**Background**

We sell low-cost construction kits for children from about eight years, for use at home and in class. We want a battery-powered eight-legged spider robot that the child builds and then watches walk. It should show how a machine can walk.

**Goals**

- Walk forward on a smooth table at 50 mm/s or more. Steering and reverse are not needed.
- Run at 1.5 V from one AA cell of any make (IEC LR6: 49.2 to 50.5 mm long, up to 14.5 mm across). Rated input is 0.27 W.
- Keep the working mechanism in view while it walks.
- Let a child finish the build without glue, solder or tools.
- Let the child change the length of the step without extra parts.
- Let a child switch it off, and lift it while it walks, without touching the legs.

**Constraints**

- 100,000 kits a year. This is a cheap product, and cost decides between workable solutions.
- At most 200 mm long, 125 mm wide and 95 mm high at any point of the walk and at any step setting, over everything that sticks out.
- At most 150 g with the cell.
- Dry indoor use on tables and hard floors.
- If a leg is held while the motor runs, nothing in the drive may break.
- EN 71 and EN IEC 62115 apply. The cell is sold separately.

**Design reasoning**

**What the walk asks**

I plan on 133 g with the cell, so the feet carry 1.3 N. Two load cases matter: steady walking at 0.27 W, and a leg held fast with the motor stalled.

**1. One motor and linked legs**

Two servos per leg would need sixteen. At 9 g each they weigh 144 g, which leaves 6 g for everything else. One motor must drive all the legs through linkages.

The simplest leg carries its foot round a circle. A 22 mm stride then needs an 11 mm radius, and the body bobs by 11 mm. A six-bar leg flattens the path: the same stride bobs the body by about 5 mm, and the foot lifts some 13 mm in mid-swing. It costs three links and a leg bar, all flat mouldings.

The crank radius is 5.3 mm. The rod is 39.5 mm long with its elbow at 18 mm, the lower rocker 18 mm and the upper rocker 30 mm. A second knee hole, 21 mm from the hip instead of 27, gives the longer step, estimated at 33 mm.

**2. Two legs on each crank gear**

A leg reaches about 59 mm from its crank's centre. Four in a row would need 236 mm, over the 200 allowed. So each of four crank gears drives two legs, one on each face, with pins 180° apart. Four feet push while four swing.

An axle through the gear would cross the rods' path. Instead, 17.3 mm hubs run in windows of the frame plates and enclose both pin seats. A frame is two identical halves pressed together, with 2.7 mm plates 5.6 mm apart and open edges that show the teeth.

A crank gear one tooth out would set its legs 18° wrong, and a jig to prevent that would be a tool. So 0.9 mm dots on both faces mark the two teeth in line with a crank gear's pin holes, and the two gaps of the centre gear that they belong in. The two frames must agree as well. The shaft's hexagon also lets the second one on with its cranks 24° out, which shows as 2.2 mm at the pins.

**3. Reduction that fits under the cell**

The 130-size motor turns at 11,000 rpm and gives about 0.15 mN m at 180 mA. Three stages, 36/8 × 34/8 × 40/8, make 95.6 to 1 and turn the cross shaft at 115 rpm. The side gears, 16 to 20 teeth, turn the cranks at 92 rpm.

- **Torque available:** 0.15 × 95.6 × 0.6 for three greased stages = 8.6 mN m.
- **Torque needed:** raising the body 5 mm in a quarter turn of the cranks takes 1.3 N × 5 mm / 1.57 × 0.8 = 3.3 mN m at the shaft, before friction. With greased joints I estimate 5.3 on average and 13 at most.
- **Worm drive:** at 30 % efficiency it would give 4.3 mN m, too little.
- **Two stages:** each wheel would need about 78 teeth. At module 0.5 its radius is 20 mm, but the cell's floor is 11.8 mm above the shaft. The 40-tooth wheel reaches 10.5 mm.

The first stage is a crown gear, because the motor lies lengthwise and the shaft runs across. Acetal and PA6 alternate, so no mesh in the gearbox runs like on like. The slower side gears are all ABS and rely on grease.

**4. A stalled leg**

Stall gives 1.2 × 95.6 × 0.6 = 69 mN m at the shaft.

- The last gearbox mesh carries 69 / 10 = 6.9 N. On the tip of one pinion tooth that makes about 21 MPa at the root.
- If one crank takes everything, its pin sees 69 × 20/16 / 5.3 = 16 N across the crank arm. Where the pin leaves its grip, 16 N × 5.75 mm / 3.7 mm³ = 25 MPa, against some 40 MPa at yield for ABS. The rod can also load the pin along the arm, and near the ends of the stride that force can pass 16 N; it has to be worked out.
- The cross shaft is 3 mm hexagon steel. An ABS shaft of that size would twist about 15° between gearbox and frame; steel twists less than 0.2°. The steel is unleaded S235, plated, because children handle it.

**5. Joints that close without tools**

Screws at hip, knee, elbow and upper pivot would mean 32 of them, and a tool. A snap head with 0.65 mm of hold on each side would have to squeeze a 3.65 mm stud by 1.3 mm. I use a stud with two lugs and a keyhole: push on, then turn. The keyholes line up only at angles that walking never reaches. Crank pins and lower pivots are push pins with finger tabs.

Pressed plastic pegs sit on six small crush ribs, which yield and so absorb moulding scatter.

**6. The body between the frames**

The cell lies above the gearbox. Beside it, cell and case would need 32.5 mm, while the inner crank pins leave 30.4, and 23 g would sit off centre.

The tray holds the cell in a trough with two catches. Four arms plug into the frames, and a brace below ties the frames together. A strap and two pegs hold the gearbox. A loop handle stands over the cell with an opening of about 17 × 17 mm for a finger. The slide switch is in the tray's end, clear of the legs.

**Making 100,000 a year**

- **Injection moulding** for all plastic pieces. Frames, legs, links, tray, handle and case are clear or tinted ABS, so the drive stays visible. Windows under lugs and catches let the mould open straight; only the two case halves need a slide, for the peg hole in the ear.
- **One shape for many places:** four frame halves, eight legs, eight rods and eight of each rocker. The leg is alike on both faces, so it serves both hands.
- **Terminals** are coiled from 0.8 mm spring wire, then plated.
- **Cross shaft** is sawn from drawn hexagon bar, chamfered and plated.
- **Feet** are 10 mm lengths of silicone tube.
- **Bought:** motor, switch, two 1.5 × 16 mm axle pins and three 2.2 × 16 mm screws.

**Wiring**

Three 1.3 mm leads join terminals, switch and motor. None crosses a moving joint. The long red lead runs along the case, behind the strap and clear of the cranks.

**Order of assembly**

1. In the factory: axles, crown gear, motor with pinion, middle gear and the loaded cross shaft go into the right case half. The left half is screwed on, and the leads are soldered to motor and switch.
2. The child fits gearbox, strap, switch, handle and terminals to the tray, and twists the leads onto the terminals' eyes.
3. Three greased gears go into each frame, each dotted tooth in a dotted gap. The leg sets are turned onto their studs and pinned while the dots still meet, the outer legs in the holes next to the centre gear and the inner legs in the far ones. Half a turn of the cranks would swap those holes and put the frame at least 12° out of step with the other.
4. Frames slide onto the shaft and the tray's pegs, with the crank pins of both standing alike. If the second frame's bore doesn't meet the hexagon, one turn of its cranks brings it round. Brace, feet and cell follow.

The cell lifts past its catches and slides out lengthwise under the handle. Once out of the robot, the gearbox opens with three screws.

**Check against the brief**

- **Speed, 50 mm/s:** met by geometry, 2 × 22 mm × 92/60 = 67 mm/s. Slip is to be tested.
- **One AA cell at 1.5 V:** met for fit, over the whole range of cell sizes. The springs press with an estimated 3.2 N on the shortest cell; that contact is to be tested.
- **0.27 W:** to be tested. Run dry, the legs ask an estimated 10 to 13 mN m on average, more than the rated 8.6. The walk depends on the child greasing hubs and pivots, so grease must be added to the kit.
- **Mechanism in view:** met.
- **No glue, solder or tools for the child:** none is called for, but the push it takes isn't shown to suit a child. The child times the side gears by their dots and the two frames by their crank pins, all by eye; whether both frames then walk in time is to be tested. Closing a frame presses four pegs at an estimated 50 N each, 200 N if they enter together. That has to be set against a child's strength, and the ribs' grip cut if it is too much; whether a child manages it is then to be tested.
- **Changeable step:** the second knee hole gives it, but the refit isn't shown. Each leg's two pins must first come out by their tabs, the pivot pin at some 50 N; a child's pull on the tab has to be worked out, and the grip or tab changed to suit. Walking on it is to be tested.
- **Switch and lifting:** met. The legs and their studs stay over 19 mm from the switch's middle, and the handle's opening takes a finger. Pushed sideways while the robot is held, the handle yields from an estimated 16 N.
- **Size:** met. About 159 × 110 × 80 mm with the short step, 173 × 110 × 85 mm with the long one.
- **Mass, 150 g:** met at 133 g.
- **Held leg:** not shown. The worst crank position and the jolt of the stopping rotor have to be worked out for gear teeth, pins, studs and lugs; then to be tested.
- **Standards:** missed for a stalled motor, otherwise to be tested. There is no fuse, so a stalled motor draws about 1.2 A until switched off. That is up to 1.8 W of heat, so a thermal cut-out on the motor must break the circuit in a stall, yet carry the walk's 180 mA and its peaks. The voltage it takes from the motor, the temperature it opens at and its place on the can have to be worked out. Small pieces such as the feet rule out children under three.
- **Cost:** not costed; moulds and pieces have to be priced before release. Eight six-bar legs mean many pieces, kept cheap by repeating a few shapes.

**Open points**

The model that follows doesn't have this yet:

- Stall protection: holds up release.
- Grease for the child: to be added to the kit.

design.py (build123d, millimetres) builds the pieces and their assembly, and ends with product, the parts list, where each made piece names the folder of its shop programs. Its other words: bodies: what moves as one, the first standing still; joins: how the copies of a body hold; joints: a tree, each at 0 in the pose drawn; holds_by: the pair that keeps a setting, or hand, or load; stops: copies that meet at the end of a range; loops: pins that close a linkage; couples: gears, screws, belts and cables; cables: drawn only; order: each copy with the way it comes from, and how far; show: about six seconds of the product at work; yearly: how many are made in a year; spec: the ratings, loads, sizes and flows of such a product; drives: what moves each axis; balances: it walks, flies, swims or balances. Part 1 of 2:

FILE: design.py
"""Eight-legged walking spider kit: one motor, a reduction gearbox, two geared side frames and eight six-bar legs.

X is the walking direction (nose and motor at -X), Y runs across, Z is up.
Places in the walking plane are (x, height), counted from the cross shaft.
"""
import math

from build123d import *


DRAFT = 1                   # degrees, on whatever lies along the pull
SEAT_L = 2.8                # a press fit is straight for this length, and drafted beyond it
PLAY = 0.2                  # on the diameter of a running fit
GRIP, PIN_GRIP = 0.2, 0.15  # on the diameter of a press fit, at its crush ribs: twice what a moulding strays, and less on the slim crank pins
# Only the ribs touch, on an eighth of the bore, and they yield: an ABS boss bears some 20 MPa and holds a peg with some 50 N
SEAT_PLAY, CRUSH_W, CRUSH_RIBS = 0.1, 0.25, 6
SLIDE_PLAY = 0.15           # where a moulding turns or slides on drawn or ground steel
END_PLAY = 0.2              # between layers that slide on each other
LEAD_IN = 0.3
GATE_SINK = 0.5             # a gate on a face that runs past something lies this far below it

# Side gears. Dots time them: a dotted tooth of each crank gear goes into a dotted gap of the centre gear
SIDE_MODULE, CENTRE_TEETH, CRANK_TEETH, SIDE_WIDTH = 1, 16, 20, 5
CRANK_HUB_D, CENTRE_HUB_D, GEAR_WEB, GEAR_RIM = 17.3, 5.6, 1.8, 1.3
SPARE_HOLE_AT, CRANK_HOLE_D, CRANK_BOSS_D = 4.3, 3.4, 6.2
GATE_PAD_D, GATE_PAD_AT = 2.4, 7.1   # four pads inside a crank gear's hub take its gates
HEX_PLAY = SLIDE_PLAY       # across the flats of a centre gear's bore
BACKLASH = 0.12             # modules, off each tooth
MARK_D, MARK_DEPTH, CRANK_MARK_AT, CENTRE_MARK_AT = 0.9, 0.5, 9.5, 5.9   # the dots, sunk into both faces

# Leg linkage
CRANK_X = SIDE_MODULE * (CENTRE_TEETH + CRANK_TEETH) / 2
CRANK_R = 5.3
LOWER_PIVOT, UPPER_PIVOT = (33.5, -10), (15.5, 13.6)
ROD_ELBOW, ROD_LENGTH, LOWER_LENGTH, UPPER_LENGTH = 18, 39.5, 18, 30
THIGH, LONG_STRIDE_THIGH, SHIN, KNEE_BEND = 27, 21, 44, 28
LINK_T, EYE_T, WEB_T, EDGE_R = 2.5, 3, 1.9, 0.4
EYE_R, SMALL_EYE_R, ROOT_R, ROD_W, LOWER_W, LEAF_SWELL = 4.3, 3.9, 3.5, 7, 5.6, 1.05
HIP_W, KNEE_W, TOE_W, SPINE_W, HIP_BOSS_R, KNEE_BOSS_R, ROD_BLEND_R = 9.2, 8.8, 3, 1.4, 4.1, 3.8, 2
FOOT_D, FOOT_BORE, FOOT_L, FOOT_PAST_TOE = 5.6, 2.8, 10, 1

# Bayonet pivots: a stud with two lugs goes through a keyhole at an angle that walking never reaches
STUD_D, LUG_D, LUG_AT, LUG_H, WINDOW_D, WINDOW_AT = 3.6, 1.5, 1.8, 2, 2.1, 1.9
HIP_KEY, KNEE_KEY = 0, 125  # keyholes, from the line hip to knee
FRAME_KEY = 100             # the frame's lugs, from the horizontal

# Side frame; levels count from its middle plane
FRAME_Y, PLATE_IN, PLATE_OUT, POCKET_DEPTH, RIB_W = 33.5, 2.8, 5.5, 0.6, 1.7
FRAME_BOTTOM, FRAME_WAIST, HORN, HORN_R, FRAME_FLANK, FRAME_CORNER, CORNER_R = -15.4, 18.2, (16.6, 22.8), 3, (33.2, 6.2), (40.3, -15.4), 5
SOCKET, SOCKET_D, SOCKET_TOP, SPACER_D, PEG_D, PEG_L, PEG_CORE_D = (8, 13.2), 6.8, 10, 6.4, 4, 3, 1.6
NOTCH, NOTCH_THROAT, NOTCH_MOUTH = (8.2, -13.3), 2.4, (3.5, 0.8, 55)   # mouth: width, depth, angle
HUB_END = PLATE_OUT + END_PLAY
ROD_LEVEL = HUB_END + END_PLAY                  # rods and upper rockers
LEG_LEVEL = ROD_LEVEL + LINK_T + END_PLAY       # legs and lower rockers
LEG_MIDDLE = LEG_LEVEL + EYE_T / 2

# Push pins
JOURNAL_D, COLLAR_D, COLLAR_T, NECK_D, NECK_T = 5.4, 8.8, 1.2, 8.3, 1.3
TAB_W, TAB_T, TAB_H, TAB_R, TAB_EDGE_R = 7.7, 2.2, 7.2, 2.5, 0.6
CRANK_SHANK, PIVOT_SHANK = 9, 4.8
PEG_WALL = 1                # pins and pegs are cored

# Gear train, 96 to 1
MODULE, PINION_TEETH, CROWN_TEETH, MIDDLE_TEETH, OUTPUT_TEETH = 0.5, 8, 36, 34, 40
PINION_SHIFT, PINION_TIP_R, PINION_ROOT_R = 0.5, 2.65, 1.5
CLOSE_UP = 0.1              # off each centre distance, as the load parts the gears by the play of their bores
CROWN_AT, CROWN_INNER_R, CROWN_OUTER_R = (-22.5, -2.5), 8.6, 9.6
# The crown gear stands on its thrust boss, where the tooth force keeps it. Its teeth reach 1 mm into the pinion (contact ratio 1.26);
# a pad behind the mesh lets them draw back by 0.1 at most, and the ratio stays over 1 up to 0.2
CROWN_TIP, CROWN_ROOT, CROWN_BACK, CROWN_PINION_END = 1.65, 2.85, 4.2, 1.4   # from the motor's axis
CROWN_PAD_D, CROWN_PAD_GAP = 2.4, 0.1
MIDDLE_WIDTH, MIDDLE_PINION_END, OUTPUT_FROM, OUTPUT_TO = 2, 5.4, 1.6, 5
AXLE_D, AXLE_L, AXLE_BOSS_D, SLEEVE_D, SLEEVE_END, BUSH_END, BUSH_STOP_D = 1.5, 16, 4, 5.6, 10.5, 9, 4
SHAFT_AF, SHAFT_L, SHAFT_END_D, SHAFT_CHAMFER = 3, 82, 2.4, 0.6
RATIO = CROWN_TEETH * MIDDLE_TEETH * OUTPUT_TEETH / PINION_TEETH ** 3

# Motor, frame size 130, with the spindle of the FA-130
MOTOR_X, MOTOR_Z = -35.5, CROWN_AT[1]
MOTOR_D, MOTOR_FLATS, MOTOR_L, CAP_L = 20.1, 15.1, 25, 5
NOSE_D, NOSE_L, TAIL_D, TAIL_L, TAIL_FLAT = 6.15, 1.7, 10, 2.3, 3.55
SPINDLE_D, SPINDLE_BORE, SPINDLE_L, SPINDLE_OUT = 2, 2.06, 38, 9.4
MOTOR_TAG, TAG_BLOCK, TAG_SIZE, CLINCH_D = (4, 10.3, -22.8), (8.5, 2.8), (0.3, 3, 1.8), 2.2
CAN_T, CAN_NOTCH, CAN_DIMPLE_AT, CAN_DIMPLE_D = 0.5, (2.2, 1.2), 5.8, 1.4
PINION_FROM, PINION_BORE = 2.5, 1.95

# Gearbox case, split on the middle plane
CASE_HALF, CASE_WALL, CASE_TOP, CASE_BOTTOM, CASE_CHIN = 9, 1.3, 10, -14.4, -11.9
CASE_FROM, CASE_TO, CHIN_FROM, CHIN_TO, CASE_R = -40.5, 13.6, -12, -6, 2.4
CASE_SCREWS, CASE_DOWELS = [(-31, -11.8), (-31, 7.4), (11, -9.3)], [(11, 7.4)]
SCREW_D, SCREW_L, SCREW_PILOT, SCREW_CLEAR, SCREW_BOSS_D, DOWEL_D, DOWEL_L = 2.2, 16, 1.75, 2.4, 4.6, 2, 2.5
HEAD_D, HEAD_RIM, HEAD_TOP_D, HEAD_H, SCREW_POINT, RECESS = 4.2, 1.06, 2.8, 1.83, 1.76, (2.2, 0.5)
TONGUE_W, HOOK_T, HOOK_TIP, SHAFT_BOSS_D, GEAR_SLOT, GEAR_CLEAR = 13, 1.4, 2.4, 8.4, 13.6, 0.4
# The screws clamp the motor's flats between two pairs of ribs, which reach past its centre of mass
CLAMP_L, CLAMP_RIB_AT, CLAMP_RIB_W, CLAMP_BITE, SADDLE_PLAY = 14, 4.5, 0.8, 0.05, 0.05
EAR_AT, EAR_W, EAR_H, EAR_DROP, EAR_HOLE_D, EAR_PEG_L = (-10.5, 11), 6.8, 6, 0.6, 4, 4

# Tray
DECK_T, LIP_W, LIP_H = 1.8, 1.2, 0.7
DECK = CASE_TOP + DECK_T
TRAY_END, TRAY_HALF, TRAY_R, FLARE_X, SHOULDER, CHEEK, NOSE_X = 48.5, 13.8, 5, 6, (-20, 16), (-46, 11), -56
CELL_D, CELL_L, BUTTON_D, BUTTON_H, CELL_X = 14.3, 50.3, 5.1, 1.2, -20   # IEC LR6 (AA)
CELL_Z = DECK + CELL_D / 2
TROUGH_FROM, TROUGH_TO, TROUGH_HALF, TROUGH_WALL, TROUGH_SIDE, TROUGH_TOP, TROUGH_HORN = -25.3, 32.6, 7.6, 1.4, 20.3, 24.3, 3.4
FLOOR_WINDOW = (-13, 10)
CATCH_X, CATCH_L, CATCH_Y, CATCH_Z, CATCH_RAMP, CATCH_SLIT, CATCH_WINDOW = 16, 8, 6.4, 22.2, 1, 1.2, (7.4, 2.5)
KEEL_X, KEEL_Y, KEEL_T, KEEL_H = (4, 34), 9.9, 1.2, 3.5   # ribs under the deck bridge those slits
ARM_D, GUSSET_T, GUSSET_END, TRAY_PEG_L = 5, 1.5, 22, 4.2
# A terminal's base turn drops into a groove between end wall and fence and springs out under two barbs; its neck wedges in the wall's open slot
GROOVE_W, FENCE_T, FENCE_OPENING, RING_BARB, RING_BARB_AT, RING_BARB_H = 1, 1.3, 7.8, 0.3, 1.6, 1.8
NECK_GRIP, SLOT_BOSS, SLOT_LAND, SLOT_FLARE = 0.2, (1, 7), 0.9, 25
HANDLE_Y, HANDLE_BOSS_D, HANDLE_SEAT, HANDLE_PLUG_D = 11.8, 6.8, 14.5, 4.2
BLACK_HOLE, RED_HOLE, LEAD_HOLE_D, LEAD_D = (-33, -12.2), (35.5, -8), 2, 1.3

# Slide switch, size SS-12D10. It stands against the deck's underside between two walls, and a hook at each end carries it when a finger presses
SWITCH_X, SWITCH_L, SWITCH_W, SWITCH_H = 43.3, 12.7, 6.7, 6.4
KNOB, KNOB_H, SLIDER_L, SWITCH_TRAVEL, SWITCH_PITCH, SWITCH_LUG = 3, 5, 7, 2.2, 4.7, 3
SWITCH_WINDOW, BEZEL, BEZEL_R = 5, (9.2, 17.6), 2.6
SWITCH_TOP, POCKET_WALL, POCKET_H, CLIP_T, CLIP_BARB, CLIP_RAMP = CASE_TOP, 1.4, 5, 1.1, 0.75, 1.8   # under the deck
CLIP_Z = SWITCH_TOP - SWITCH_H - END_PLAY

# Handle, strap and brace. The handle carries 1.3 N; pushed sideways while the robot is held, it yields from about 16 N
HANDLE_D, HANDLE_TOP, HANDLE_TOP_Y, HANDLE_KINK, HANDLE_R, HANDLE_COLLAR_D, HANDLE_COLLAR_H = 3.6, 45, 10.2, (29, 35), 4.5, 5.4, 1.6
STRAP_X, STRAP_W, STRAP_T, STRAP_HALF, STRAP_BARB, STRAP_TIP, STRAP_R, STRAP_SLOT = -23, 10, 1.2, 10.6, 0.8, 3.2, 0.8, 2.6
STRAP_BACK = 6              # a rib of the case backs each arm this far below its barb, which then takes some 6 N on the tip to free
STRAP_PAD = (3, 0.5)        # width and height; the bow springs round it and takes up what the mouldings stray
BRACE_D, BRACE_WAIST, BRACE_GAP, BRACE_PROUD, BRACE_COLLAR_D, BRACE_COLLAR_T = 3, (2.4, 2.6), 0.8, 0.5, 4.2, 1.2
PRONG_SLIT, PRONG_SLIT_L = 1, 8.2   # so that a prong can spring through its notch

# Cell terminals, coiled from one wire
WIRE_D, COIL_TIP_R, COIL_CONE_R, COIL_BASE_R, BASE_PITCH = 0.8, 1.6, 3.2, 4.8, 3.6
COIL_NECK_R, NECK_TURNS, NECK_PITCH, WIRE_EYE_R, WIRE_EYE_ANGLE = 1.8, 4.25, 0.9, 2, 300
MINUS_TURNS, PLUS_TURNS = 2, 1
PRELOAD = 0.95              # of each cone, from its seat; 4 N/mm together, so 7.6 N on this cell and 3.2 N on the shortest LR6 (49.2)

ON_BASE = (Align.CENTER, Align.CENTER, Align.MIN)
SLOPE = math.tan(math.radians(DRAFT))


# ---------------------------------------------------------------- plane geometry

def polar(point, radius, angle):
    return point[0] + radius * math.cos(math.radians(angle)), point[1] + radius * math.sin(math.radians(angle))


def bearing(a, b):
    return math.degrees(math.atan2(b[1] - a[1], b[0] - a[0]))


def meet(a, from_a, b, from_b):
    """The point at these distances from a and b, left of the line from a to b."""
    span = math.dist(a, b)
    return polar(a, from_a, bearing(a, b) + math.degrees(math.acos((from_a ** 2 + span ** 2 - from_b ** 2) / (2 * from_a * span))))


def both_sides(*points):
    return [(side * x, y) for x, y in points for side in (1, -1)]


def linkage(crank_angle):
    """Crank pin, elbow, knee and hip of a leg at the +X end."""
    pin = polar((CRANK_X, 0), CRANK_R, crank_angle)
    elbow = meet(pin, ROD_ELBOW, LOWER_PIVOT, LOWER_LENGTH)
    knee = polar(pin, ROD_LENGTH, bearing(pin, elbow))
    return pin, elbow, knee, meet(UPPER_PIVOT, UPPER_LENGTH, knee, THIGH)


def meshed(a, teeth_a, angle_a, b, teeth_b):
    """The angle at which the gear at b meshes with the gear at a."""
    line = bearing(a, b)
    return (line + 180 - (180 - (line - angle_a) * teeth_a) / teeth_b) % (360 / teeth_b)


# The leg's middle line is one arc through hip, knee and toe
TOE = polar((THIGH, 0), SHIN, -KNEE_BEND)
LEG_R = math.dist((0, 0), TOE) / (2 * math.sin(math.radians(KNEE_BEND)))
LEG_CENTRE = meet(TOE, LEG_R, (0, 0), LEG_R)
SPARE_EYE = meet((0, 0), LONG_STRIDE_THIGH, LEG_CENTRE, LEG_R)
FOOT_ANGLE = bearing(LEG_CENTRE, TOE) - 90 + math.degrees((FOOT_L / 2 - FOOT_PAST_TOE) / LEG_R)

TO_OUTPUT, TO_CROWN = (MODULE * ((teeth + PINION_TEETH) / 2 + PINION_SHIFT) - CLOSE_UP for teeth in (OUTPUT_TEETH, MIDDLE_TEETH))
MIDDLE_AT = meet((0, 0), TO_OUTPUT, CROWN_AT, TO_CROWN)


# ---------------------------------------------------------------- shared sketches and features

def gear_outline(module, teeth, shift=0, tip_r=None, root_r=None):
    """Involute teeth of 20 degrees, the first on +X."""
    pressure, pitch_r = math.radians(20), module * teeth / 2
    base_r, root_r = pitch_r * math.cos(pressure), root_r or pitch_r - module * (1.25 - shift)
    tip_r, foot_r = tip_r or pitch_r + module, max(base_r, root_r + 0.1)
    thickness = module * (math.pi / 2 + 2 * shift * math.tan(pressure) - BACKLASH)

    def flank(radius):
        roll = math.acos(min(base_r / radius, 1))
        return math.degrees(thickness / (2 * pitch_r) + math.tan(pressure) - pressure - math.tan(roll) + roll)

    with BuildSketch() as outline:
        with BuildLine():
            for middle in (k * 360 / teeth for k in range(teeth)):
                for side in (-1, 1):
                    points = [polar((0, 0), r, middle + side * flank(r)) for r in (root_r, foot_r, (foot_r + tip_r) / 2, tip_r)]
                    Line(points[:2])
                    ThreePointArc(points[1:])
                Line(polar((0, 0), tip_r, middle - flank(tip_r)), polar((0, 0), tip_r, middle + flank(tip_r)))
                Line(polar((0, 0), root_r, middle + flank(root_r)), polar((0, 0), root_r, middle + 360 / teeth - flank(root_r)))
        make_face()
    return outline.sketch


def pinion_outline(root_r=None):
    return gear_outline(MODULE, PINION_TEETH, PINION_SHIFT, PINION_TIP_R, root_r)


def hexagon(across_flats):
    with BuildSketch() as sketch:
        RegularPolygon(across_flats / 2, 6, major_radius=False)
    return sketch.sketch


def block(x, y, length, width):
    with BuildSketch() as sketch:
        with Locations((x, y)):
            Rectangle(length, width)
    return sketch.sketch


def ribbed_circle(diameter, grip=GRIP):
    """The section of a hole whose crush ribs grip a peg of that diameter."""
    with BuildSketch() as sketch:
        Circle((diameter + SEAT_PLAY) / 2)
        with PolarLocations(diameter / 2, CRUSH_RIBS, 90):
            Rectangle(2 * GRIP, CRUSH_W, mode=Mode.SUBTRACT)
        Circle((diameter - grip) / 2)
    return sketch.sketch


def ribbed_hexagon(across_flats):
    """The same for a hexagon bar, with a rib on each flat."""
    with BuildSketch() as sketch:
        add(hexagon(across_flats + SEAT_PLAY))
        with PolarLocations(across_flats / 2, 6, 90):
            Rectangle(GRIP, CRUSH_W, mode=Mode.SUBTRACT)
    return sketch.sketch


def keyhole(at, angle):
    with BuildSketch() as sketch:
        with Locations(at):
            Circle((STUD_D + PLAY) / 2)
            with PolarLocations(LUG_AT, 2, angle):
                Circle((LUG_D + PLAY) / 2)
    return sketch.sketch


def layer(sketch, start, end, taper=0, mode=Mode.ADD):
    """Extrudes a sketch from one level to another; with a taper it narrows on the way."""
    way = (0, 0, math.copysign(1, end - start))
    with BuildPart() as slab:
        extrude(Pos(0, 0, start) * sketch, amount=abs(end - start), dir=way)
        if taper:
            draft(slab.faces() - slab.faces().filter_by(Plane.XY), Plane((0, 0, start), z_dir=way), taper)
    add(slab.part, mode=mode)


def post(places, diameter, start, end, taper=0, mode=Mode.ADD):
    """Round bosses or holes; with a taper they narrow from start to end."""
    height = abs(end - start)
    with Locations(*[Location((*place, start), (0 if end > start else 180, 0, 0)) for place in places]):
        if taper:
            Cone(diameter / 2, diameter / 2 - height * math.tan(math.radians(taper)), height, align=ON_BASE, mode=mode)
        else:
            Cylinder(diameter / 2, height, align=ON_BASE, mode=mode)


def mouth(places, diameter, level, way):
    """Lead-in of a hole that opens toward way (+1 or -1) at that level."""
    post(places, diameter + 2 * LEAD_IN, level, level - way * LEAD_IN, 45, Mode.SUBTRACT)


def peg(places, diameter, start, end, straight=SEAT_L, taper=2.5):
    """A peg that is straight at its root, then tapers, and ends in a lead-in."""
    way, length = math.copysign(1, end - start), abs(end - start) - LEAD_IN
    straight = min(straight, length)
    if straight:
        post(places, diameter, start, start + way * straight)
    if length > straight + 0.01:
        post(places, diameter, start + way * straight, start + way * length, taper)
    post(places, diameter - 2 * (length - straight) * math.tan(math.radians(taper)), start + way * length, end, 45)


def journal(places, diameter, start, end):
    peg(places, diameter, start, end, 0, DRAFT)


def seat(places, diameter, start, end):
    """The ribbed hole that a peg of that diameter is pressed into."""
    way = math.copysign(1, end - start)
    for place in places:
        section = Pos(place) * ribbed_circle(diameter)
        layer(section, start, start + way * (SEAT_L + 0.1), mode=Mode.SUBTRACT)
        if abs(end - start) > SEAT_L + 0.1:
            layer(section, start + way * (SEAT_L + 0.1), end, DRAFT, Mode.SUBTRACT)
    post(places, diameter + 2 * GRIP, start, start + way * 2 * LEAD_IN, 45, Mode.SUBTRACT)


def hex_seat(start, end, entry):
    """A hexagonal bore that grips the cross shaft on ribs at its start, and widens beyond them; the shaft comes in at the level entry."""
    way = math.copysign(1, end - start)
    layer(ribbed_hexagon(SHAFT_AF), start, start + way * SEAT_L, mode=Mode.SUBTRACT)
    layer(hexagon(SHAFT_AF + SEAT_PLAY), start + way * SEAT_L, end, -DRAFT * 0.6, Mode.SUBTRACT)
    post([(0, 0)], SHAFT_AF + 3 * LEAD_IN, entry, entry + math.copysign(2 * LEAD_IN, start + end - 2 * entry), 45, Mode.SUBTRACT)


def wheel_web(hub_d, teeth):
    """The ring between hub and rim of one of the gearbox's wheels."""
    with BuildSketch() as ring:
        Circle(MODULE * (teeth / 2 - 1.25) - GEAR_RIM)
        Circle(hub_d / 2, mode=Mode.SUBTRACT)
    return ring.sketch


def stud_windows(at, angle, bottom, lugs):
    """The mould's two pins come up through these to form the lugs' undersides."""
    with BuildPart() as windows:
        post([polar(at, side * WINDOW_AT, angle) for side in (1, -1)], WINDOW_D, bottom, lugs, DRAFT)
    return windows.part


def bayonet_stud(at, angle, bottom, root, lugs):
    journal([at], STUD_D + 0.05, root, lugs + LUG_H)
    add(stud_windows(at, angle, bottom, lugs), mode=Mode.SUBTRACT)
    post([polar(at, side * LUG_AT, angle) for side in (1, -1)], LUG_D, lugs, lugs + LUG_H - EDGE_R, DRAFT)


def rims(builder):
    """The edges of the lowest and the highest face."""
    faces = builder.faces().sort_by(Axis.Z)
    return faces[0].edges() + faces[-1].edges()


# ---------------------------------------------------------------- legs

LINK_LUGS = LINK_T + EYE_T + 2 * END_PLAY


def leg_band(hip_w, knee_w, toe_w):
    """A strip along the leg's arc, with round ends."""
    stations = [(bearing(LEG_CENTRE, point), width / 2) for point, width in (((0, 0), hip_w), ((THIGH, 0), knee_w), (TOE, toe_w))]
    stations[2] = (stations[2][0] + math.degrees(toe_w / 2 / LEG_R), toe_w / 2)   # the round end stops at the toe
    outer, inner = ([polar(LEG_CENTRE, LEG_R + side * half, angle) for angle, half in stations] for side in (1, -1))
    with BuildSketch() as band:
        with BuildLine():
            ThreePointArc(outer)
            ThreePointArc(outer[2], TOE, inner[2])
            ThreePointArc(inner)
            ThreePointArc(inner[0], polar((0, 0), hip_w / 2, stations[0][0] + 90), outer[0])
        make_face()
    return band.sketch


def make_leg():
    """Hip at the origin, knee on +X. Both faces are alike, so one piece serves both hands."""
    with BuildPart() as leg:
        with BuildSketch() as web:
            add(leg_band(HIP_W, KNEE_W, TOE_W))
            fillet(web.vertices(), TOE_W / 3)
        extrude(amount=WEB_T / 2, both=True)
        fillet(rims(leg), EDGE_R)
        with BuildSketch():
            add(leg_band(SPINE_W, SPINE_W, SPINE_W) - Pos(TOE) * Circle(TOE_W / 2, mode=Mode.PRIVATE))
            Circle(HIP_BOSS_R)
            with Locations(SPARE_EYE, (THIGH, 0)):
                Circle(KNEE_BOSS_R)
        extrude(amount=EYE_T / 2, both=True)
        for at, angle in (((0, 0), HIP_KEY), (SPARE_EYE, KNEE_KEY), ((THIGH, 0), KNEE_KEY)):
            extrude(keyhole(at, angle), amount=EYE_T, both=True, mode=Mode.SUBTRACT)
    return leg.part


def make_rod():
    with BuildPart() as rod:
        with BuildSketch() as outline:
            with Locations((ROD_LENGTH / 2, 0)):
                Rectangle(ROD_LENGTH, ROD_W)
            Circle(EYE_R)
            with Locations((ROD_LENGTH, 0)):
                Circle(SMALL_EYE_R)
            fillet(outline.vertices().filter_by(lambda v: abs(abs(v.Y) - ROD_W / 2) < 0.01), ROD_BLEND_R)
            Circle((JOURNAL_D + PLAY) / 2, mode=Mode.SUBTRACT)
        extrude(amount=LINK_T)
        chamfer(rims(rod), LEAD_IN)
        for x in (ROD_ELBOW, ROD_LENGTH):
            bayonet_stud((x, 0), 0, 0, LINK_T, LINK_LUGS)
    return rod.part


def make_upper_rocker():
    """A leaf from the frame's stud, at the origin, to the hip."""
    swell = (ROOT_R + SMALL_EYE_R) / 2 + LEAF_SWELL
    with BuildPart() as rocker:
        with BuildSketch():
            with BuildLine():
                root, hip = polar((0, 0), ROOT_R, 99), polar((UPPER_LENGTH, 0), SMALL_EYE_R, 83)
                ThreePointArc(root, (UPPER_LENGTH / 2, swell), hip)
                mirror(about=Plane.XZ)
                ThreePointArc(root, (-ROOT_R, 0), (root[0], -root[1]))
                ThreePointArc(hip, (UPPER_LENGTH + SMALL_EYE_R, 0), (hip[0], -hip[1]))
            make_face()
        extrude(amount=LINK_T)
        chamfer(rims(rocker), LEAD_IN)
        layer(keyhole((0, 0), 0), 0, LINK_T, mode=Mode.SUBTRACT)
        bayonet_stud((UPPER_LENGTH, 0), 0, 0, LINK_T, LINK_LUGS)
    return rocker.part


def make_lower_rocker():
    with BuildPart() as rocker:
        with BuildSketch():
            Circle(EYE_R)
            Circle((JOURNAL_D + PLAY) / 2, mode=Mode.SUBTRACT)
            with Locations((LOWER_LENGTH, 0)):
                Circle(SMALL_EYE_R)
        extrude(amount=EYE_T / 2, both=True)
        chamfer(rocker.edges().filter_by(GeomType.CIRCLE), LEAD_IN)
        with BuildSketch():
            with Locations((LOWER_LENGTH / 2, 0)):
                Rectangle(LOWER_LENGTH, LOWER_W)
            Circle(EYE_R - EDGE_R, mode=Mode.SUBTRACT)
        extrude(amount=WEB_T / 2, both=True)
        extrude(keyhole((LOWER_LENGTH, 0), 0), amount=EYE_T, both=True, mode=Mode.SUBTRACT)
    return rocker.part


def make_foot():
    """A length of rubber tube, which stretches over the toe."""
    with BuildPart() as foot:
        with BuildSketch():
            Circle(FOOT_D / 2)
            Circle(FOOT_BORE / 2, mode=Mode.SUBTRACT)
        extrude(amount=FOOT_L)
    return foot.part


def push_pin(journal_l, hole_d, shank_l, guide_l=0):
    """The collar's underside is at the origin; the journal's end stops on the piece that the shank is pressed into."""
    with BuildPart() as pin:
        post([(0, 0)], COLLAR_D, 0, COLLAR_T)
        post([(0, 0)], NECK_D, COLLAR_T, COLLAR_T + NECK_T, 5)
        with BuildSketch(Plane.XY.offset(COLLAR_T + NECK_T)):
            Rectangle(TAB_W, TAB_T)
        extrude(amount=TAB_H, taper=DRAFT)
        fillet(pin.edges().group_by(Axis.Z)[-1].filter_by(Axis.Y), TAB_R)
        fillet(pin.edges().filter_by(lambda e: e.center().Z > COLLAR_T + NECK_T + EDGE_R and abs(e.center().Y) > EDGE_R), TAB_EDGE_R)
        journal([(0, 0)], JOURNAL_D, 0, -journal_l)
        if guide_l:
            post([(0, 0)], hole_d + 2 * guide_l * SLOPE, -journal_l, -journal_l - guide_l, DRAFT)
        peg([(0, 0)], hole_d, -journal_l - guide_l, -journal_l - shank_l)
        post([(0, 0)], hole_d - 2 * PEG_WALL, -journal_l - shank_l, -guide_l, DRAFT / 2, Mode.SUBTRACT)
    return pin.part


def make_crank_pin():
    return push_pin(LINK_T + 2 * END_PLAY, CRANK_HOLE_D, CRANK_SHANK, HUB_END - SEAT_L / 2)


def make_pivot_pin():
    # The lower rocker turns on the pin's own shoulder, so that a leg can be swung onto its stud first
    return push_pin(EYE_T + 2 * END_PLAY, PEG_D, PIVOT_SHANK)


# ---------------------------------------------------------------- side frames

def frame_outline():
    with BuildSketch() as outline:
        with BuildLine():
            ThreePointArc(FRAME_CORNER, FRAME_FLANK, HORN)
            mirror(about=Plane.YZ)
            ThreePointArc(HORN, (0, FRAME_WAIST), (-HORN[0], HORN[1]))
            Line(both_sides(FRAME_CORNER))
        make_face()
        fillet(outline.vertices().group_by(Axis.Y)[-1], HORN_R)
        fillet(outline.vertices().group_by(Axis.Y)[0], CORNER_R)
    return outline.sketch


def frame_pockets():
    """What lies between the rim, the rings round the holes and the ribs that tie them."""
    with BuildSketch() as pockets:
        add(frame_outline())
        offset(amount=-RIB_W)
        for places, diameter in ((both_sides((CRANK_X, 0)), CRANK_HUB_D + PLAY), ([(0, 0)], CENTRE_HUB_D + PLAY), (both_sides(NOTCH), BRACE_D),
                                 (both_sides(SOCKET, LOWER_PIVOT, UPPER_PIVOT), SOCKET_D)):
            with Locations(places):
                Circle(diameter / 2 + RIB_W, mode=Mode.SUBTRACT)
        Rectangle(2 * CRANK_X, RIB_W, mode=Mode.SUBTRACT)
        for side in (1, -1):
            for toward, width in ((NOTCH, RIB_W), (FRAME_FLANK, RIB_W), (LOWER_PIVOT, RIB_W), (SOCKET, 2 * RIB_W), (HORN, 5 * RIB_W)):
                with Locations(Location((side * CRANK_X, 0), bearing((side * CRANK_X, 0), (side * toward[0], toward[1])))):
                    Rectangle(math.dist((CRANK_X, 0), toward), width, align=(Align.MIN, Align.CENTER), mode=Mode.SUBTRACT)
            with Locations((side * (SOCKET[0] + 2), SOCKET[1])):
                Rectangle(SOCKET_D * 2, HORN[1] - SOCKET[1], align=(Align.CENTER, Align.MIN), mode=Mode.SUBTRACT)
    return Sketch([face for face in pockets.faces() if face.area > 12])


FRAME_PEGS, FRAME_HOLES = [(-SOCKET[0], SOCKET[1]), LOWER_PIVOT], [SOCKET, (-LOWER_PIVOT[0], LOWER_PIVOT[1])]
PIVOT_SEAT, FRAME_PARTING = LEG_LEVEL - END_PLAY, (PLATE_IN + PLATE_OUT) / 2


def make_frame_half():
    """Z = 0 is the frame's middle plane. Turned about Y, its two pegs meet the holes of a second copy."""
    with BuildPart() as half:
        layer(frame_outline(), PLATE_IN, PLATE_OUT)
        chamfer(rims(half), LEAD_IN)
        pockets = frame_pockets()
        layer(pockets, PLATE_IN, PLATE_IN + POCKET_DEPTH, mode=Mode.SUBTRACT)
        layer(pockets, PLATE_OUT, PLATE_OUT - POCKET_DEPTH, mode=Mode.SUBTRACT)
        for places, hub in ((both_sides((CRANK_X, 0)), CRANK_HUB_D), ([(0, 0)], CENTRE_HUB_D)):
            post(places, hub + PLAY, PLATE_IN, PLATE_OUT, mode=Mode.SUBTRACT)
            mouth(places, hub + PLAY, PLATE_IN, -1)
        with BuildSketch() as notches:
            with Locations(both_sides(NOTCH)):
                Circle(BRACE_D / 2)
            with Locations(both_sides((NOTCH[0], FRAME_BOTTOM))):
                Rectangle(NOTCH_THROAT, 2 * (NOTCH[1] - FRAME_BOTTOM))
                Trapezoid(*NOTCH_MOUTH, align=(Align.CENTER, Align.MIN))
        extrude(Pos(0, 0, PLATE_IN) * notches.sketch, amount=PLATE_OUT, mode=Mode.SUBTRACT)
        post(both_sides(SOCKET), SOCKET_D, PLATE_OUT, SOCKET_TOP, DRAFT)
        post(both_sides(LOWER_PIVOT), SOCKET_D, PLATE_OUT, PIVOT_SEAT, DRAFT)
        post(FRAME_PEGS + FRAME_HOLES, SPACER_D, PLATE_IN, 0, DRAFT)
        peg(FRAME_PEGS, PEG_D, 0, -PEG_L)
        post(FRAME_PEGS, PEG_CORE_D, -PEG_L, 0, DRAFT, Mode.SUBTRACT)
        seat(FRAME_HOLES, PEG_D, 0, FRAME_PARTING)
        for hole, blind, top in zip(FRAME_HOLES, FRAME_PEGS, (SOCKET_TOP, PIVOT_SEAT)):
            seat([hole], PEG_D, top, FRAME_PARTING)
            seat([blind], PEG_D, top, GEAR_RIM)
        post(both_sides(UPPER_PIVOT), SOCKET_D, PLATE_OUT, HUB_END)
        for at, angle in zip(both_sides(UPPER_PIVOT), (FRAME_KEY, 180 - FRAME_KEY)):
            bayonet_stud(at, angle, PLATE_IN, HUB_END, LEG_LEVEL)
    return half.part


GATE_PADS = [polar((0, 0), GATE_PAD_AT, angle) for angle in (50, 130, 230, 310)]


def make_crank_gear():
    """Its hubs run in the frame's windows; a pin goes into one hole from each face, and is gripped at the web."""
    holes = both_sides((CRANK_R, 0))
    with BuildPart() as gear:
        extrude(gear_outline(SIDE_MODULE, CRANK_TEETH), amount=SIDE_WIDTH / 2)
        with BuildSketch(mode=Mode.PRIVATE) as hollow:
            Circle(CRANK_HUB_D / 2 - GEAR_RIM)
            with Locations(holes):
                Circle(CRANK_BOSS_D / 2, mode=Mode.SUBTRACT)
            fillet(hollow.vertices().filter_by(lambda v: abs(v.Y) > 1), 0.6)
        journal([(0, 0)], CRANK_HUB_D, SIDE_WIDTH / 2, HUB_END)
        layer(hollow.sketch, HUB_END, GEAR_WEB / 2, DRAFT, Mode.SUBTRACT)
        mouth_d = CRANK_HOLE_D + SEAT_PLAY + 2 * (HUB_END - SEAT_L / 2) * SLOPE
        post(holes, mouth_d, HUB_END, SEAT_L / 2, DRAFT, Mode.SUBTRACT)
        mouth(holes, mouth_d - SEAT_PLAY, HUB_END, 1)
        for hole in holes:
            layer(Pos(hole) * ribbed_circle(CRANK_HOLE_D, PIN_GRIP), 0, SEAT_L / 2, mode=Mode.SUBTRACT)
        post(both_sides((CRANK_MARK_AT, 0)), MARK_D, SIDE_WIDTH / 2, SIDE_WIDTH / 2 - MARK_DEPTH, DRAFT, Mode.SUBTRACT)
        mirror(about=Plane.XY)
        post(GATE_PADS, GATE_PAD_D, GEAR_WEB / 2, HUB_END - GATE_SINK, DRAFT)
        post([(0, SPARE_HOLE_AT), (0, -SPARE_HOLE_AT)], CRANK_HOLE_D, -GEAR_WEB, GEAR_WEB, mode=Mode.SUBTRACT)
        extrude(hexagon(SHAFT_AF - 0.2), amount=GEAR_WEB, both=True, mode=Mode.SUBTRACT)
    return gear.part


def make_centre_gear():
    """A tooth gap lies on X. Its hexagonal bore slides on the cross shaft, so that it floats between the frame's plates and presses on neither."""
    with BuildPart() as gear:
        extrude(Rot(0, 0, 180 / CENTRE_TEETH) * gear_outline(SIDE_MODULE, CENTRE_TEETH), amount=SIDE_WIDTH / 2, both=True)
        with BuildSketch(mode=Mode.PRIVATE) as hollows:
            Circle(SIDE_MODULE * (CENTRE_TEETH / 2 - 1.25) - GEAR_RIM)
            Circle(CENTRE_HUB_D / 2 + LEAD_IN, mode=Mode.SUBTRACT)
            for angle in (0, 90):
                Rectangle(SIDE_MODULE * CENTRE_TEETH, GEAR_RIM, rotation=angle, mode=Mode.SUBTRACT)
        for side in (1, -1):
            layer(hollows.sketch, side * SIDE_WIDTH / 2, side * GEAR_WEB / 2, mode=Mode.SUBTRACT)
            journal([(0, 0)], CENTRE_HUB_D, side * SIDE_WIDTH / 2, side * HUB_END)
            layer(hexagon(SHAFT_AF + HEX_PLAY), 0, side * SEAT_L, mode=Mode.SUBTRACT)
            layer(hexagon(SHAFT_AF + HEX_PLAY), side * SEAT_L, side * HUB_END, -DRAFT * 0.6, Mode.SUBTRACT)
            mouth([(0, 0)], SHAFT_AF, side * HUB_END, side)
            post(both_sides((CENTRE_MARK_AT, 0)), MARK_D, side * SIDE_WIDTH / 2, side * (SIDE_WIDTH / 2 - MARK_DEPTH), DRAFT, Mode.SUBTRACT)
    return gear.part


def make_brace():
    """Two triangles tip to tip. Its four split prongs click into the outer plates' notches, and their collars keep the frames on."""
    bar_y = FRAME_Y - PLATE_OUT - BRACE_D / 2 - BRACE_GAP
    corner = (NOTCH[0], bar_y)
    with BuildPart() as brace:
        for side in (1, -1):
            with BuildSketch() as bars:
                Polygon(*[(x, side * y) for x, y in (corner, (-corner[0], corner[1]), (-BRACE_WAIST[0], BRACE_WAIST[1]), BRACE_WAIST)][::side], align=None)
                inner = offset(bars.sketch, -BRACE_D / 2 + LEAD_IN, kind=Kind.INTERSECTION, mode=Mode.PRIVATE)
                offset(amount=BRACE_D / 2)
                add(inner, mode=Mode.SUBTRACT)
            extrude(amount=LINK_T / 2, both=True)
        with Locations(both_sides((BRACE_WAIST[0] - END_PLAY, 0))):
            Box(LINK_T, 2 * BRACE_WAIST[1], LINK_T)
        for side in (1, -1):
            with Locations(*[Location((x, 0, 0), (-side * 90, 0, 0)) for x in (NOTCH[0], -NOTCH[0])]):
                peg([(0, 0)], BRACE_D, bar_y - EDGE_R, FRAME_Y + PLATE_OUT + BRACE_PROUD, FRAME_Y)
                for end in (1, -1):
                    face = FRAME_Y + end * (PLATE_IN - END_PLAY)
                    post([(0, 0)], BRACE_COLLAR_D, face, face - end * BRACE_COLLAR_T)
            with Locations(both_sides((NOTCH[0], side * (FRAME_Y + PLATE_OUT + BRACE_PROUD)))):
                Box(PRONG_SLIT, 2 * PRONG_SLIT_L, 2 * BRACE_COLLAR_D, mode=Mode.SUBTRACT)
            with Locations(both_sides((NOTCH[0], side * (FRAME_Y - FRAME_PARTING)))):   # flats pass the inner plate's notch
                with Locations(both_sides(((NOTCH_THROAT - PLAY + BRACE_D) / 2, 0))):
                    Box(BRACE_D, PLATE_OUT - PLATE_IN + 2 * END_PLAY, BRACE_D, mode=Mode.SUBTRACT)
    return brace.part


# ---------------------------------------------------------------- gearbox (Z is across the robot)

def make_pinion():
    """Bored through, and pressed on flush, either end first: the press's flat anvil stops on the spindle's tip."""
    length = SPINDLE_OUT - PINION_FROM
    with BuildPart() as pinion:
        layer(pinion_outline(PINION_ROOT_R), 0, length)
        post([(0, 0)], PINION_BORE, 0, length, mode=Mode.SUBTRACT)
        mouth([(0, 0)], PINION_BORE, 0, -1)
        mouth([(0, 0)], PINION_BORE, length, 1)
    return pinion.part


def crown_tooth(radius):
    """The rack tooth that the pinion rolls on at this radius of the crown."""
    pressure, pitch_r = math.radians(20), MODULE * PINION_TEETH / 2
    rolling_r = radius * PINION_TEETH / CROWN_TEETH
    angle = math.acos(pitch_r * math.cos(pressure) / rolling_r)
    pinion_half = MODULE * (math.pi / 2 + 2 * PINION_SHIFT * math.tan(pressure)) / (2 * pitch_r) + math.tan(pressure) - pressure - math.tan(angle) + angle
    half = math.pi * radius / CROWN_TEETH - rolling_r * pinion_half - MODULE * BACKLASH / 2
    corners = [(half + (level - rolling_r) * math.tan(angle), -level) for level in (CROWN_ROOT, CROWN_TIP)]
    with BuildSketch(Plane.YZ.offset(radius)) as tooth:
        Polygon(*corners, *[(-y, z) for y, z in corners[::-1]], align=None)
    return tooth.sketch


def make_crown_gear():
    with BuildPart() as tooth:
        loft([crown_tooth(CROWN_INNER_R), crown_tooth(CROWN_OUTER_R - 0.05)])
    with BuildPart() as gear:
        post([(0, 0)], 2 * CROWN_OUTER_R, -CROWN_BACK, -CROWN_ROOT)
        with PolarLocations(0, CROWN_TEETH):
            add(tooth.part)
        layer(pinion_outline(), -CROWN_ROOT, CROWN_PINION_END)
        post([(0, 0)], AXLE_D + SLIDE_PLAY, -CROWN_BACK, CROWN_PINION_END, mode=Mode.SUBTRACT)
    return gear.part


def make_middle_gear():
    with BuildPart() as gear:
        extrude(gear_outline(MODULE, MIDDLE_TEETH), amount=MIDDLE_WIDTH / 2, both=True)
        layer(wheel_web(AXLE_BOSS_D + 2 * EDGE_R, MIDDLE_TEETH), -MIDDLE_WIDTH / 2, GATE_SINK - MIDDLE_WIDTH / 2, mode=Mode.SUBTRACT)
        layer(pinion_outline(), MIDDLE_WIDTH / 2, MIDDLE_PINION_END)
        post([(0, 0)], AXLE_D + SLIDE_PLAY, -MIDDLE_WIDTH / 2, MIDDLE_PINION_END, mode=Mode.SUBTRACT)
    return gear.part


SLEEVE_SEAT = CASE_HALF - CASE_WALL - 1
BUSH_PARTING = SLEEVE_SEAT - 2


def make_output_gear():
    """Its sleeve is the cross shaft's journal in the left half of the case, and its hub is the stop for the bush."""
    web = OUTPUT_FROM + GATE_SINK
    with BuildPart() as gear:
        layer(gear_outline(MODULE, OUTPUT_TEETH), OUTPUT_FROM, OUTPUT_TO)
        layer(wheel_web(SLEEVE_D + 1, OUTPUT_TEETH), OUTPUT_FROM, web, mode=Mode.SUBTRACT)
        post([(0, 0)], MODULE * (OUTPUT_TEETH - 2.5) - 2 * GEAR_RIM, OUTPUT_TO, web + GEAR_WEB, DRAFT, Mode.SUBTRACT)
        post([(0, 0)], SLEEVE_D + 1, web + GEAR_WEB, SLEEVE_SEAT - END_PLAY, DRAFT)
        journal([(0, 0)], SLEEVE_D, SLEEVE_SEAT - END_PLAY, SLEEVE_END)
        hex_seat(OUTPUT_FROM, SLEEVE_END, OUTPUT_FROM)
    return gear.part


def make_shaft_bush():
    """The cross shaft's journal in the right half of the case. Pressed home against the output gear, it sets the end float"""
    with BuildPart() as bush:
        journal([(0, 0)], SLEEVE_D, BUSH_PARTING, -OUTPUT_FROM)
        peg([(0, 0)], SLEEVE_D, BUSH_PARTING, BUSH_END)
        hex_seat(BUSH_END, -OUTPUT_FROM, -OUTPUT_FROM)
    return bush.part


def make_cross_shaft():
    with BuildPart() as shaft:
        post([(0, 0)], SHAFT_END_D + 2 * SHAFT_CHAMFER, -SHAFT_L / 2, SHAFT_L / 2)
        chamfer(shaft.edges().filter_by(GeomType.CIRCLE), SHAFT_CHAMFER)
        extrude(hexagon(SHAFT_AF), amount=SHAFT_L, both=True, mode=Mode.INTERSECT)
    return shaft.part


def case_outline():
    with BuildSketch() as outline:
        Polygon((CASE_FROM, CASE_BOTTOM), (CHIN_FROM, CASE_BOTTOM), (CHIN_TO, CASE_CHIN), (CASE_TO, CASE_CHIN), (CASE_TO, CASE_TOP), (CASE_FROM, CASE_TOP), align=None)
        fillet(outline.vertices(), CASE_R)
    return outline.sketch


def case_room():
    """Inside the walls, less the bulkhead that the motor stands against and the corners that take screws and dowels."""
    with BuildSketch() as room:
        add(case_outline())
        offset(amount=-CASE_WALL)
        with Locations((MOTOR_X + CASE_FLOOR * SLOPE + CASE_WALL, 0)):
            Rectangle(MOTOR_L, 4 * CASE_TOP, align=(Align.MAX, Align.CENTER), mode=Mode.SUBTRACT)
        for x, y in CASE_SCREWS + CASE_DOWELS:
            with Locations((x + math.copysign(SCREW_BOSS_D / 2, x), y + math.copysign(SCREW_BOSS_D / 2, y))):
                RectangleRounded(2 * SCREW_BOSS_D, 2 * SCREW_BOSS_D, SCREW_BOSS_D / 2, mode=Mode.SUBTRACT)
    return room.sketch


def motor_section(diameter=MOTOR_D, flats=MOTOR_FLATS):
    with BuildSketch() as section:
        Circle(diameter / 2)
        Rectangle(2 * diameter, flats, mode=Mode.INTERSECT)
    return section.sketch


CASE_FLOOR = CASE_HALF - CASE_WALL
EAR_PLANE = Plane((EAR_AT[0], CASE_TOP, EAR_AT[1]), x_dir=(1, 0, 0), z_dir=(0, -1, 0))
TONGUE_END, CHEEK_END = MOTOR_X - MOTOR_L - END_PLAY, MOTOR_X - CLAMP_L - 1


def case_shell(part, crown_stop, middle_stop, tongue_end):
    """What both halves share, standing on the split: walls, motor seat, bearings, the strap's rib and the ear for the tray's peg."""
    layer(case_outline(), 0, CASE_HALF, DRAFT)
    chamfer(part.edges().group_by(Axis.Z)[-1], EDGE_R)
    layer(case_room(), 0, CASE_FLOOR, DRAFT, Mode.SUBTRACT)
    motor_room = MOTOR_X + CASE_FLOOR * SLOPE - CASE_FROM - CASE_WALL
    layer(block(CASE_FROM + CASE_WALL + motor_room / 2, (CASE_TOP + CASE_BOTTOM) / 2, motor_room, CASE_TOP - CASE_BOTTOM - 2 * CASE_WALL), 0, CASE_FLOOR, DRAFT, Mode.SUBTRACT)
    extrude(Plane.YZ * Pos(MOTOR_Z, 0, MOTOR_X - CASE_WALL) * motor_section(MOTOR_D + SADDLE_PLAY, 2 * CASE_FLOOR), amount=CASE_FROM - MOTOR_X, mode=Mode.SUBTRACT)
    with Locations(Location((MOTOR_X, MOTOR_Z, 0), (0, 90, 0))):
        Cylinder((NOSE_D + SADDLE_PLAY) / 2, 4 * CASE_WALL, mode=Mode.SUBTRACT)
    with Locations((CASE_FROM + CASE_WALL, MOTOR_Z, CASE_FLOOR)):
        Box(CASE_FROM + CASE_WALL - tongue_end, TONGUE_W, CASE_WALL, align=(Align.MAX, Align.CENTER, Align.MIN))
    for side in (1, -1):
        layer(block(MOTOR_X - (CLAMP_L + 1) / 2, MOTOR_Z + side * CLAMP_RIB_AT, CLAMP_L - 1, CLAMP_RIB_W), CASE_FLOOR, MOTOR_FLATS / 2 - CLAMP_BITE, 45)
    post([(0, 0)], SHAFT_BOSS_D, CASE_FLOOR, SLEEVE_SEAT, DRAFT)
    post([(0, 0)], SHAFT_BOSS_D, CASE_HALF, SLEEVE_END - EDGE_R, DRAFT)
    post([(0, 0)], SLEEVE_D + PLAY, 0, BUSH_END + END_PLAY, mode=Mode.SUBTRACT)
    mouth([(0, 0)], SLEEVE_D + PLAY, SLEEVE_SEAT, -1)
    for at, stop in ((CROWN_AT, crown_stop), (MIDDLE_AT, middle_stop)):
        post([at], AXLE_BOSS_D, CASE_FLOOR, stop, DRAFT)
        post([at], AXLE_D + SEAT_PLAY, stop, (AXLE_L + END_PLAY) / 2, mode=Mode.SUBTRACT)
        mouth([at], AXLE_D + SEAT_PLAY, stop, -1)
    layer(block(STRAP_X, DECK - STRAP_BACK, STRAP_W, CASE_WALL), CASE_HALF, STRAP_HALF, DRAFT)
    chamfer(part.edges().group_by(Axis.Z)[-1].filter_by(Axis.X), LEAD_IN)
    layer(block(EAR_AT[0], CASE_TOP - EAR_H / 2 - EAR_DROP, EAR_W, EAR_H), CASE_HALF, EAR_AT[1] + EAR_W / 2, DRAFT)
    fillet(part.edges().group_by(Axis.Z)[-1].filter_by(Axis.Y), EAR_W / 2 - EDGE_R)
    with Locations(EAR_PLANE):
        seat([(0, 0)], EAR_HOLE_D, EAR_DROP - 0.05, EAR_PEG_L + EAR_DROP)


def make_case_left():
    """The half that the screws go through. Its tongue runs along the motor's flat, hooks behind the end cap and cradles the cap's boss."""
    with BuildPart() as half:
        case_shell(half, CROWN_PINION_END + END_PLAY, MIDDLE_PINION_END + END_PLAY, TONGUE_END - HOOK_T)
        layer(block(TONGUE_END - HOOK_T / 2, MOTOR_Z, HOOK_T, TONGUE_W), CASE_FLOOR, HOOK_TIP, DRAFT)
        extrude(Plane.YZ * Pos(MOTOR_Z, 0, TONGUE_END) * motor_section(TAIL_D + SADDLE_PLAY, 2 * (TAIL_FLAT + END_PLAY)), amount=-HOOK_T, mode=Mode.SUBTRACT)
        post([(0, 0)], SLEEVE_D + PLAY, BUSH_END, SLEEVE_END, mode=Mode.SUBTRACT)
        # The output gear's tips turn in a slot above and a hollow below
        layer(block(0, CASE_TOP, GEAR_SLOT, 4 * CASE_WALL), 0, OUTPUT_TO + 0.6, DRAFT, Mode.SUBTRACT)
        post([(0, 0)], MODULE * (OUTPUT_TEETH + 2) + 2 * GEAR_CLEAR + 0.1, 0, OUTPUT_TO + 0.6, DRAFT, Mode.SUBTRACT)
        post(CASE_SCREWS, SCREW_CLEAR + 0.2, 0, CASE_HALF, 0.6, Mode.SUBTRACT)
        post(CASE_DOWELS, DOWEL_D + 0.2, 0, CASE_FLOOR, DRAFT, Mode.SUBTRACT)
        mouth(CASE_DOWELS, DOWEL_D + 0.15, 0, -1)
    return half.part


def make_case_right():
    """The half that the screws bite into. A short cheek lies along the motor's other flat"""
    with BuildPart() as half:
        case_shell(half, CROWN_BACK, CROWN_BACK + 2 * END_PLAY, CHEEK_END)
        journal([(CROWN_AT[0] - CROWN_INNER_R, CROWN_AT[1])], CROWN_PAD_D, CASE_FLOOR, CROWN_BACK + CROWN_PAD_GAP)
        # Beside the crown gear, half of the middle axle's boss rises to the middle gear's hub
        with BuildSketch(mode=Mode.PRIVATE) as half_boss:
            with Locations(MIDDLE_AT):
                Circle(AXLE_BOSS_D / 2 + EDGE_R)
                Circle(AXLE_D / 2 + SEAT_PLAY, mode=Mode.SUBTRACT)
                Rectangle(AXLE_BOSS_D, 2 * AXLE_BOSS_D, align=(Align.MAX, Align.CENTER), mode=Mode.SUBTRACT)
        layer(half_boss.sketch, CASE_FLOOR, MIDDLE_WIDTH / 2 + END_PLAY, DRAFT)
        post([(0, 0)], BUSH_STOP_D, BUSH_END, SLEEVE_END, mode=Mode.SUBTRACT)
        post(CASE_SCREWS, SCREW_PILOT + 0.1, 0, CASE_FLOOR, 0.6, Mode.SUBTRACT)
        mouth(CASE_SCREWS, SCREW_PILOT, 0, -1)
        peg(CASE_DOWELS, DOWEL_D, 0, -DOWEL_L)
        post(CASE_DOWELS, DOWEL_D + 0.2, CASE_HALF, CASE_WALL, DRAFT, Mode.SUBTRACT)
        mirror(about=Plane.XY, mode=Mode.REPLACE)
    return half.part

def make_strap():
    """Z is along the robot. It slings the gearbox under the tray; both tips spring out over the deck, and the long lead passes behind one arm."""
    inner, outer, under = STRAP_HALF, STRAP_HALF + STRAP_T, CASE_BOTTOM - STRAP_PAD[1]
    with BuildPart() as strap:
        with BuildSketch():
            side = [(outer, under - STRAP_T), (outer, DECK), (outer + STRAP_BARB, DECK), (outer + STRAP_BARB, DECK + STRAP_BARB),
                    (outer - 0.2, DECK + STRAP_TIP), (inner, DECK + STRAP_TIP), (inner, under), (STRAP_PAD[0], under), (STRAP_PAD[0] / 2, CASE_BOTTOM)]
            Polygon(*side, *[(-x, y) for x, y in side[::-1]], align=None)
        extrude(amount=STRAP_W / 2, taper=0.6)
        fillet(strap.edges().filter_by(lambda e: e.center().Y < under + 0.1 and abs(e.center().X) > CASE_HALF and abs(e.center().Z - STRAP_W / 4) < 0.1), STRAP_R)
        mirror(about=Plane.XY)
    return strap.part


# ---------------------------------------------------------------- tray and handle

def tray_outline(inset=0):
    with BuildSketch() as outline:
        with BuildLine():
            flank = Spline((FLARE_X, TRAY_HALF - inset), (SHOULDER[0], SHOULDER[1] - inset), (CHEEK[0] + inset / 2, CHEEK[1] - inset), (NOSE_X + inset, 0),
                           tangents=((-1, 0), (0, -1)))
            Polyline(flank @ 0, (TRAY_END - inset, TRAY_HALF - inset), (TRAY_END - inset, 0))
            mirror(about=Plane.XZ)
        make_face()
        fillet(outline.vertices().group_by(Axis.X)[-1].filter_by(lambda v: abs(v.Y) > 1), TRAY_R - inset)
    return outline.sketch


ARM_END = FRAME_Y - SOCKET_TOP
ARM_GROOVE = (KEEL_Y + KEEL_T / 2, ARM_END + TRAY_PEG_L - PEG_WALL)   # cores each arm from below and lets its peg spring
CLIP_Y = (SWITCH_L + PLAY) / 2
TROUGH_ENDS = ((TROUGH_FROM, -1), (TROUGH_TO, 1))
RING_BARB_Y = COIL_BASE_R + WIRE_D / 2 - RING_BARB


def open_slot(width, height, flare=DRAFT):
    """A slot across the trough, with a round bottom about that height; its mouth flares."""
    land = width / 2 + SLOT_LAND * SLOPE, height + SLOT_LAND
    top = land[0] + (TROUGH_TOP - land[1]) * math.tan(math.radians(flare)), TROUGH_TOP
    with BuildSketch() as slot:
        with BuildLine():
            Polyline((width / 2, height), land, top, (0, TROUGH_TOP))
            mirror(about=Plane.YZ)
            ThreePointArc((width / 2, height), (0, height - width / 2), (-width / 2, height))
        make_face()
    return slot.sketch


def catch_window(side):
    return block(CATCH_X, side * (TROUGH_HALF - CATCH_WINDOW[1] / 2), *CATCH_WINDOW)


def barb_shafts():
    """The mould's four blades come up through these to form the undersides of the terminals' barbs."""
    with BuildPart() as shafts:
        inner, outer = RING_BARB_Y - PLAY, TROUGH_HALF + LEAD_IN
        for wall, out in TROUGH_ENDS:
            for side in (1, -1):
                section = block(wall - out * GROOVE_W / 2, side * (inner + outer) / 2, GROOVE_W + 2 * LEAD_IN, outer - inner)
                layer(section, CASE_TOP, CELL_Z + RING_BARB_AT, DRAFT * 0.6)
    return shafts.part
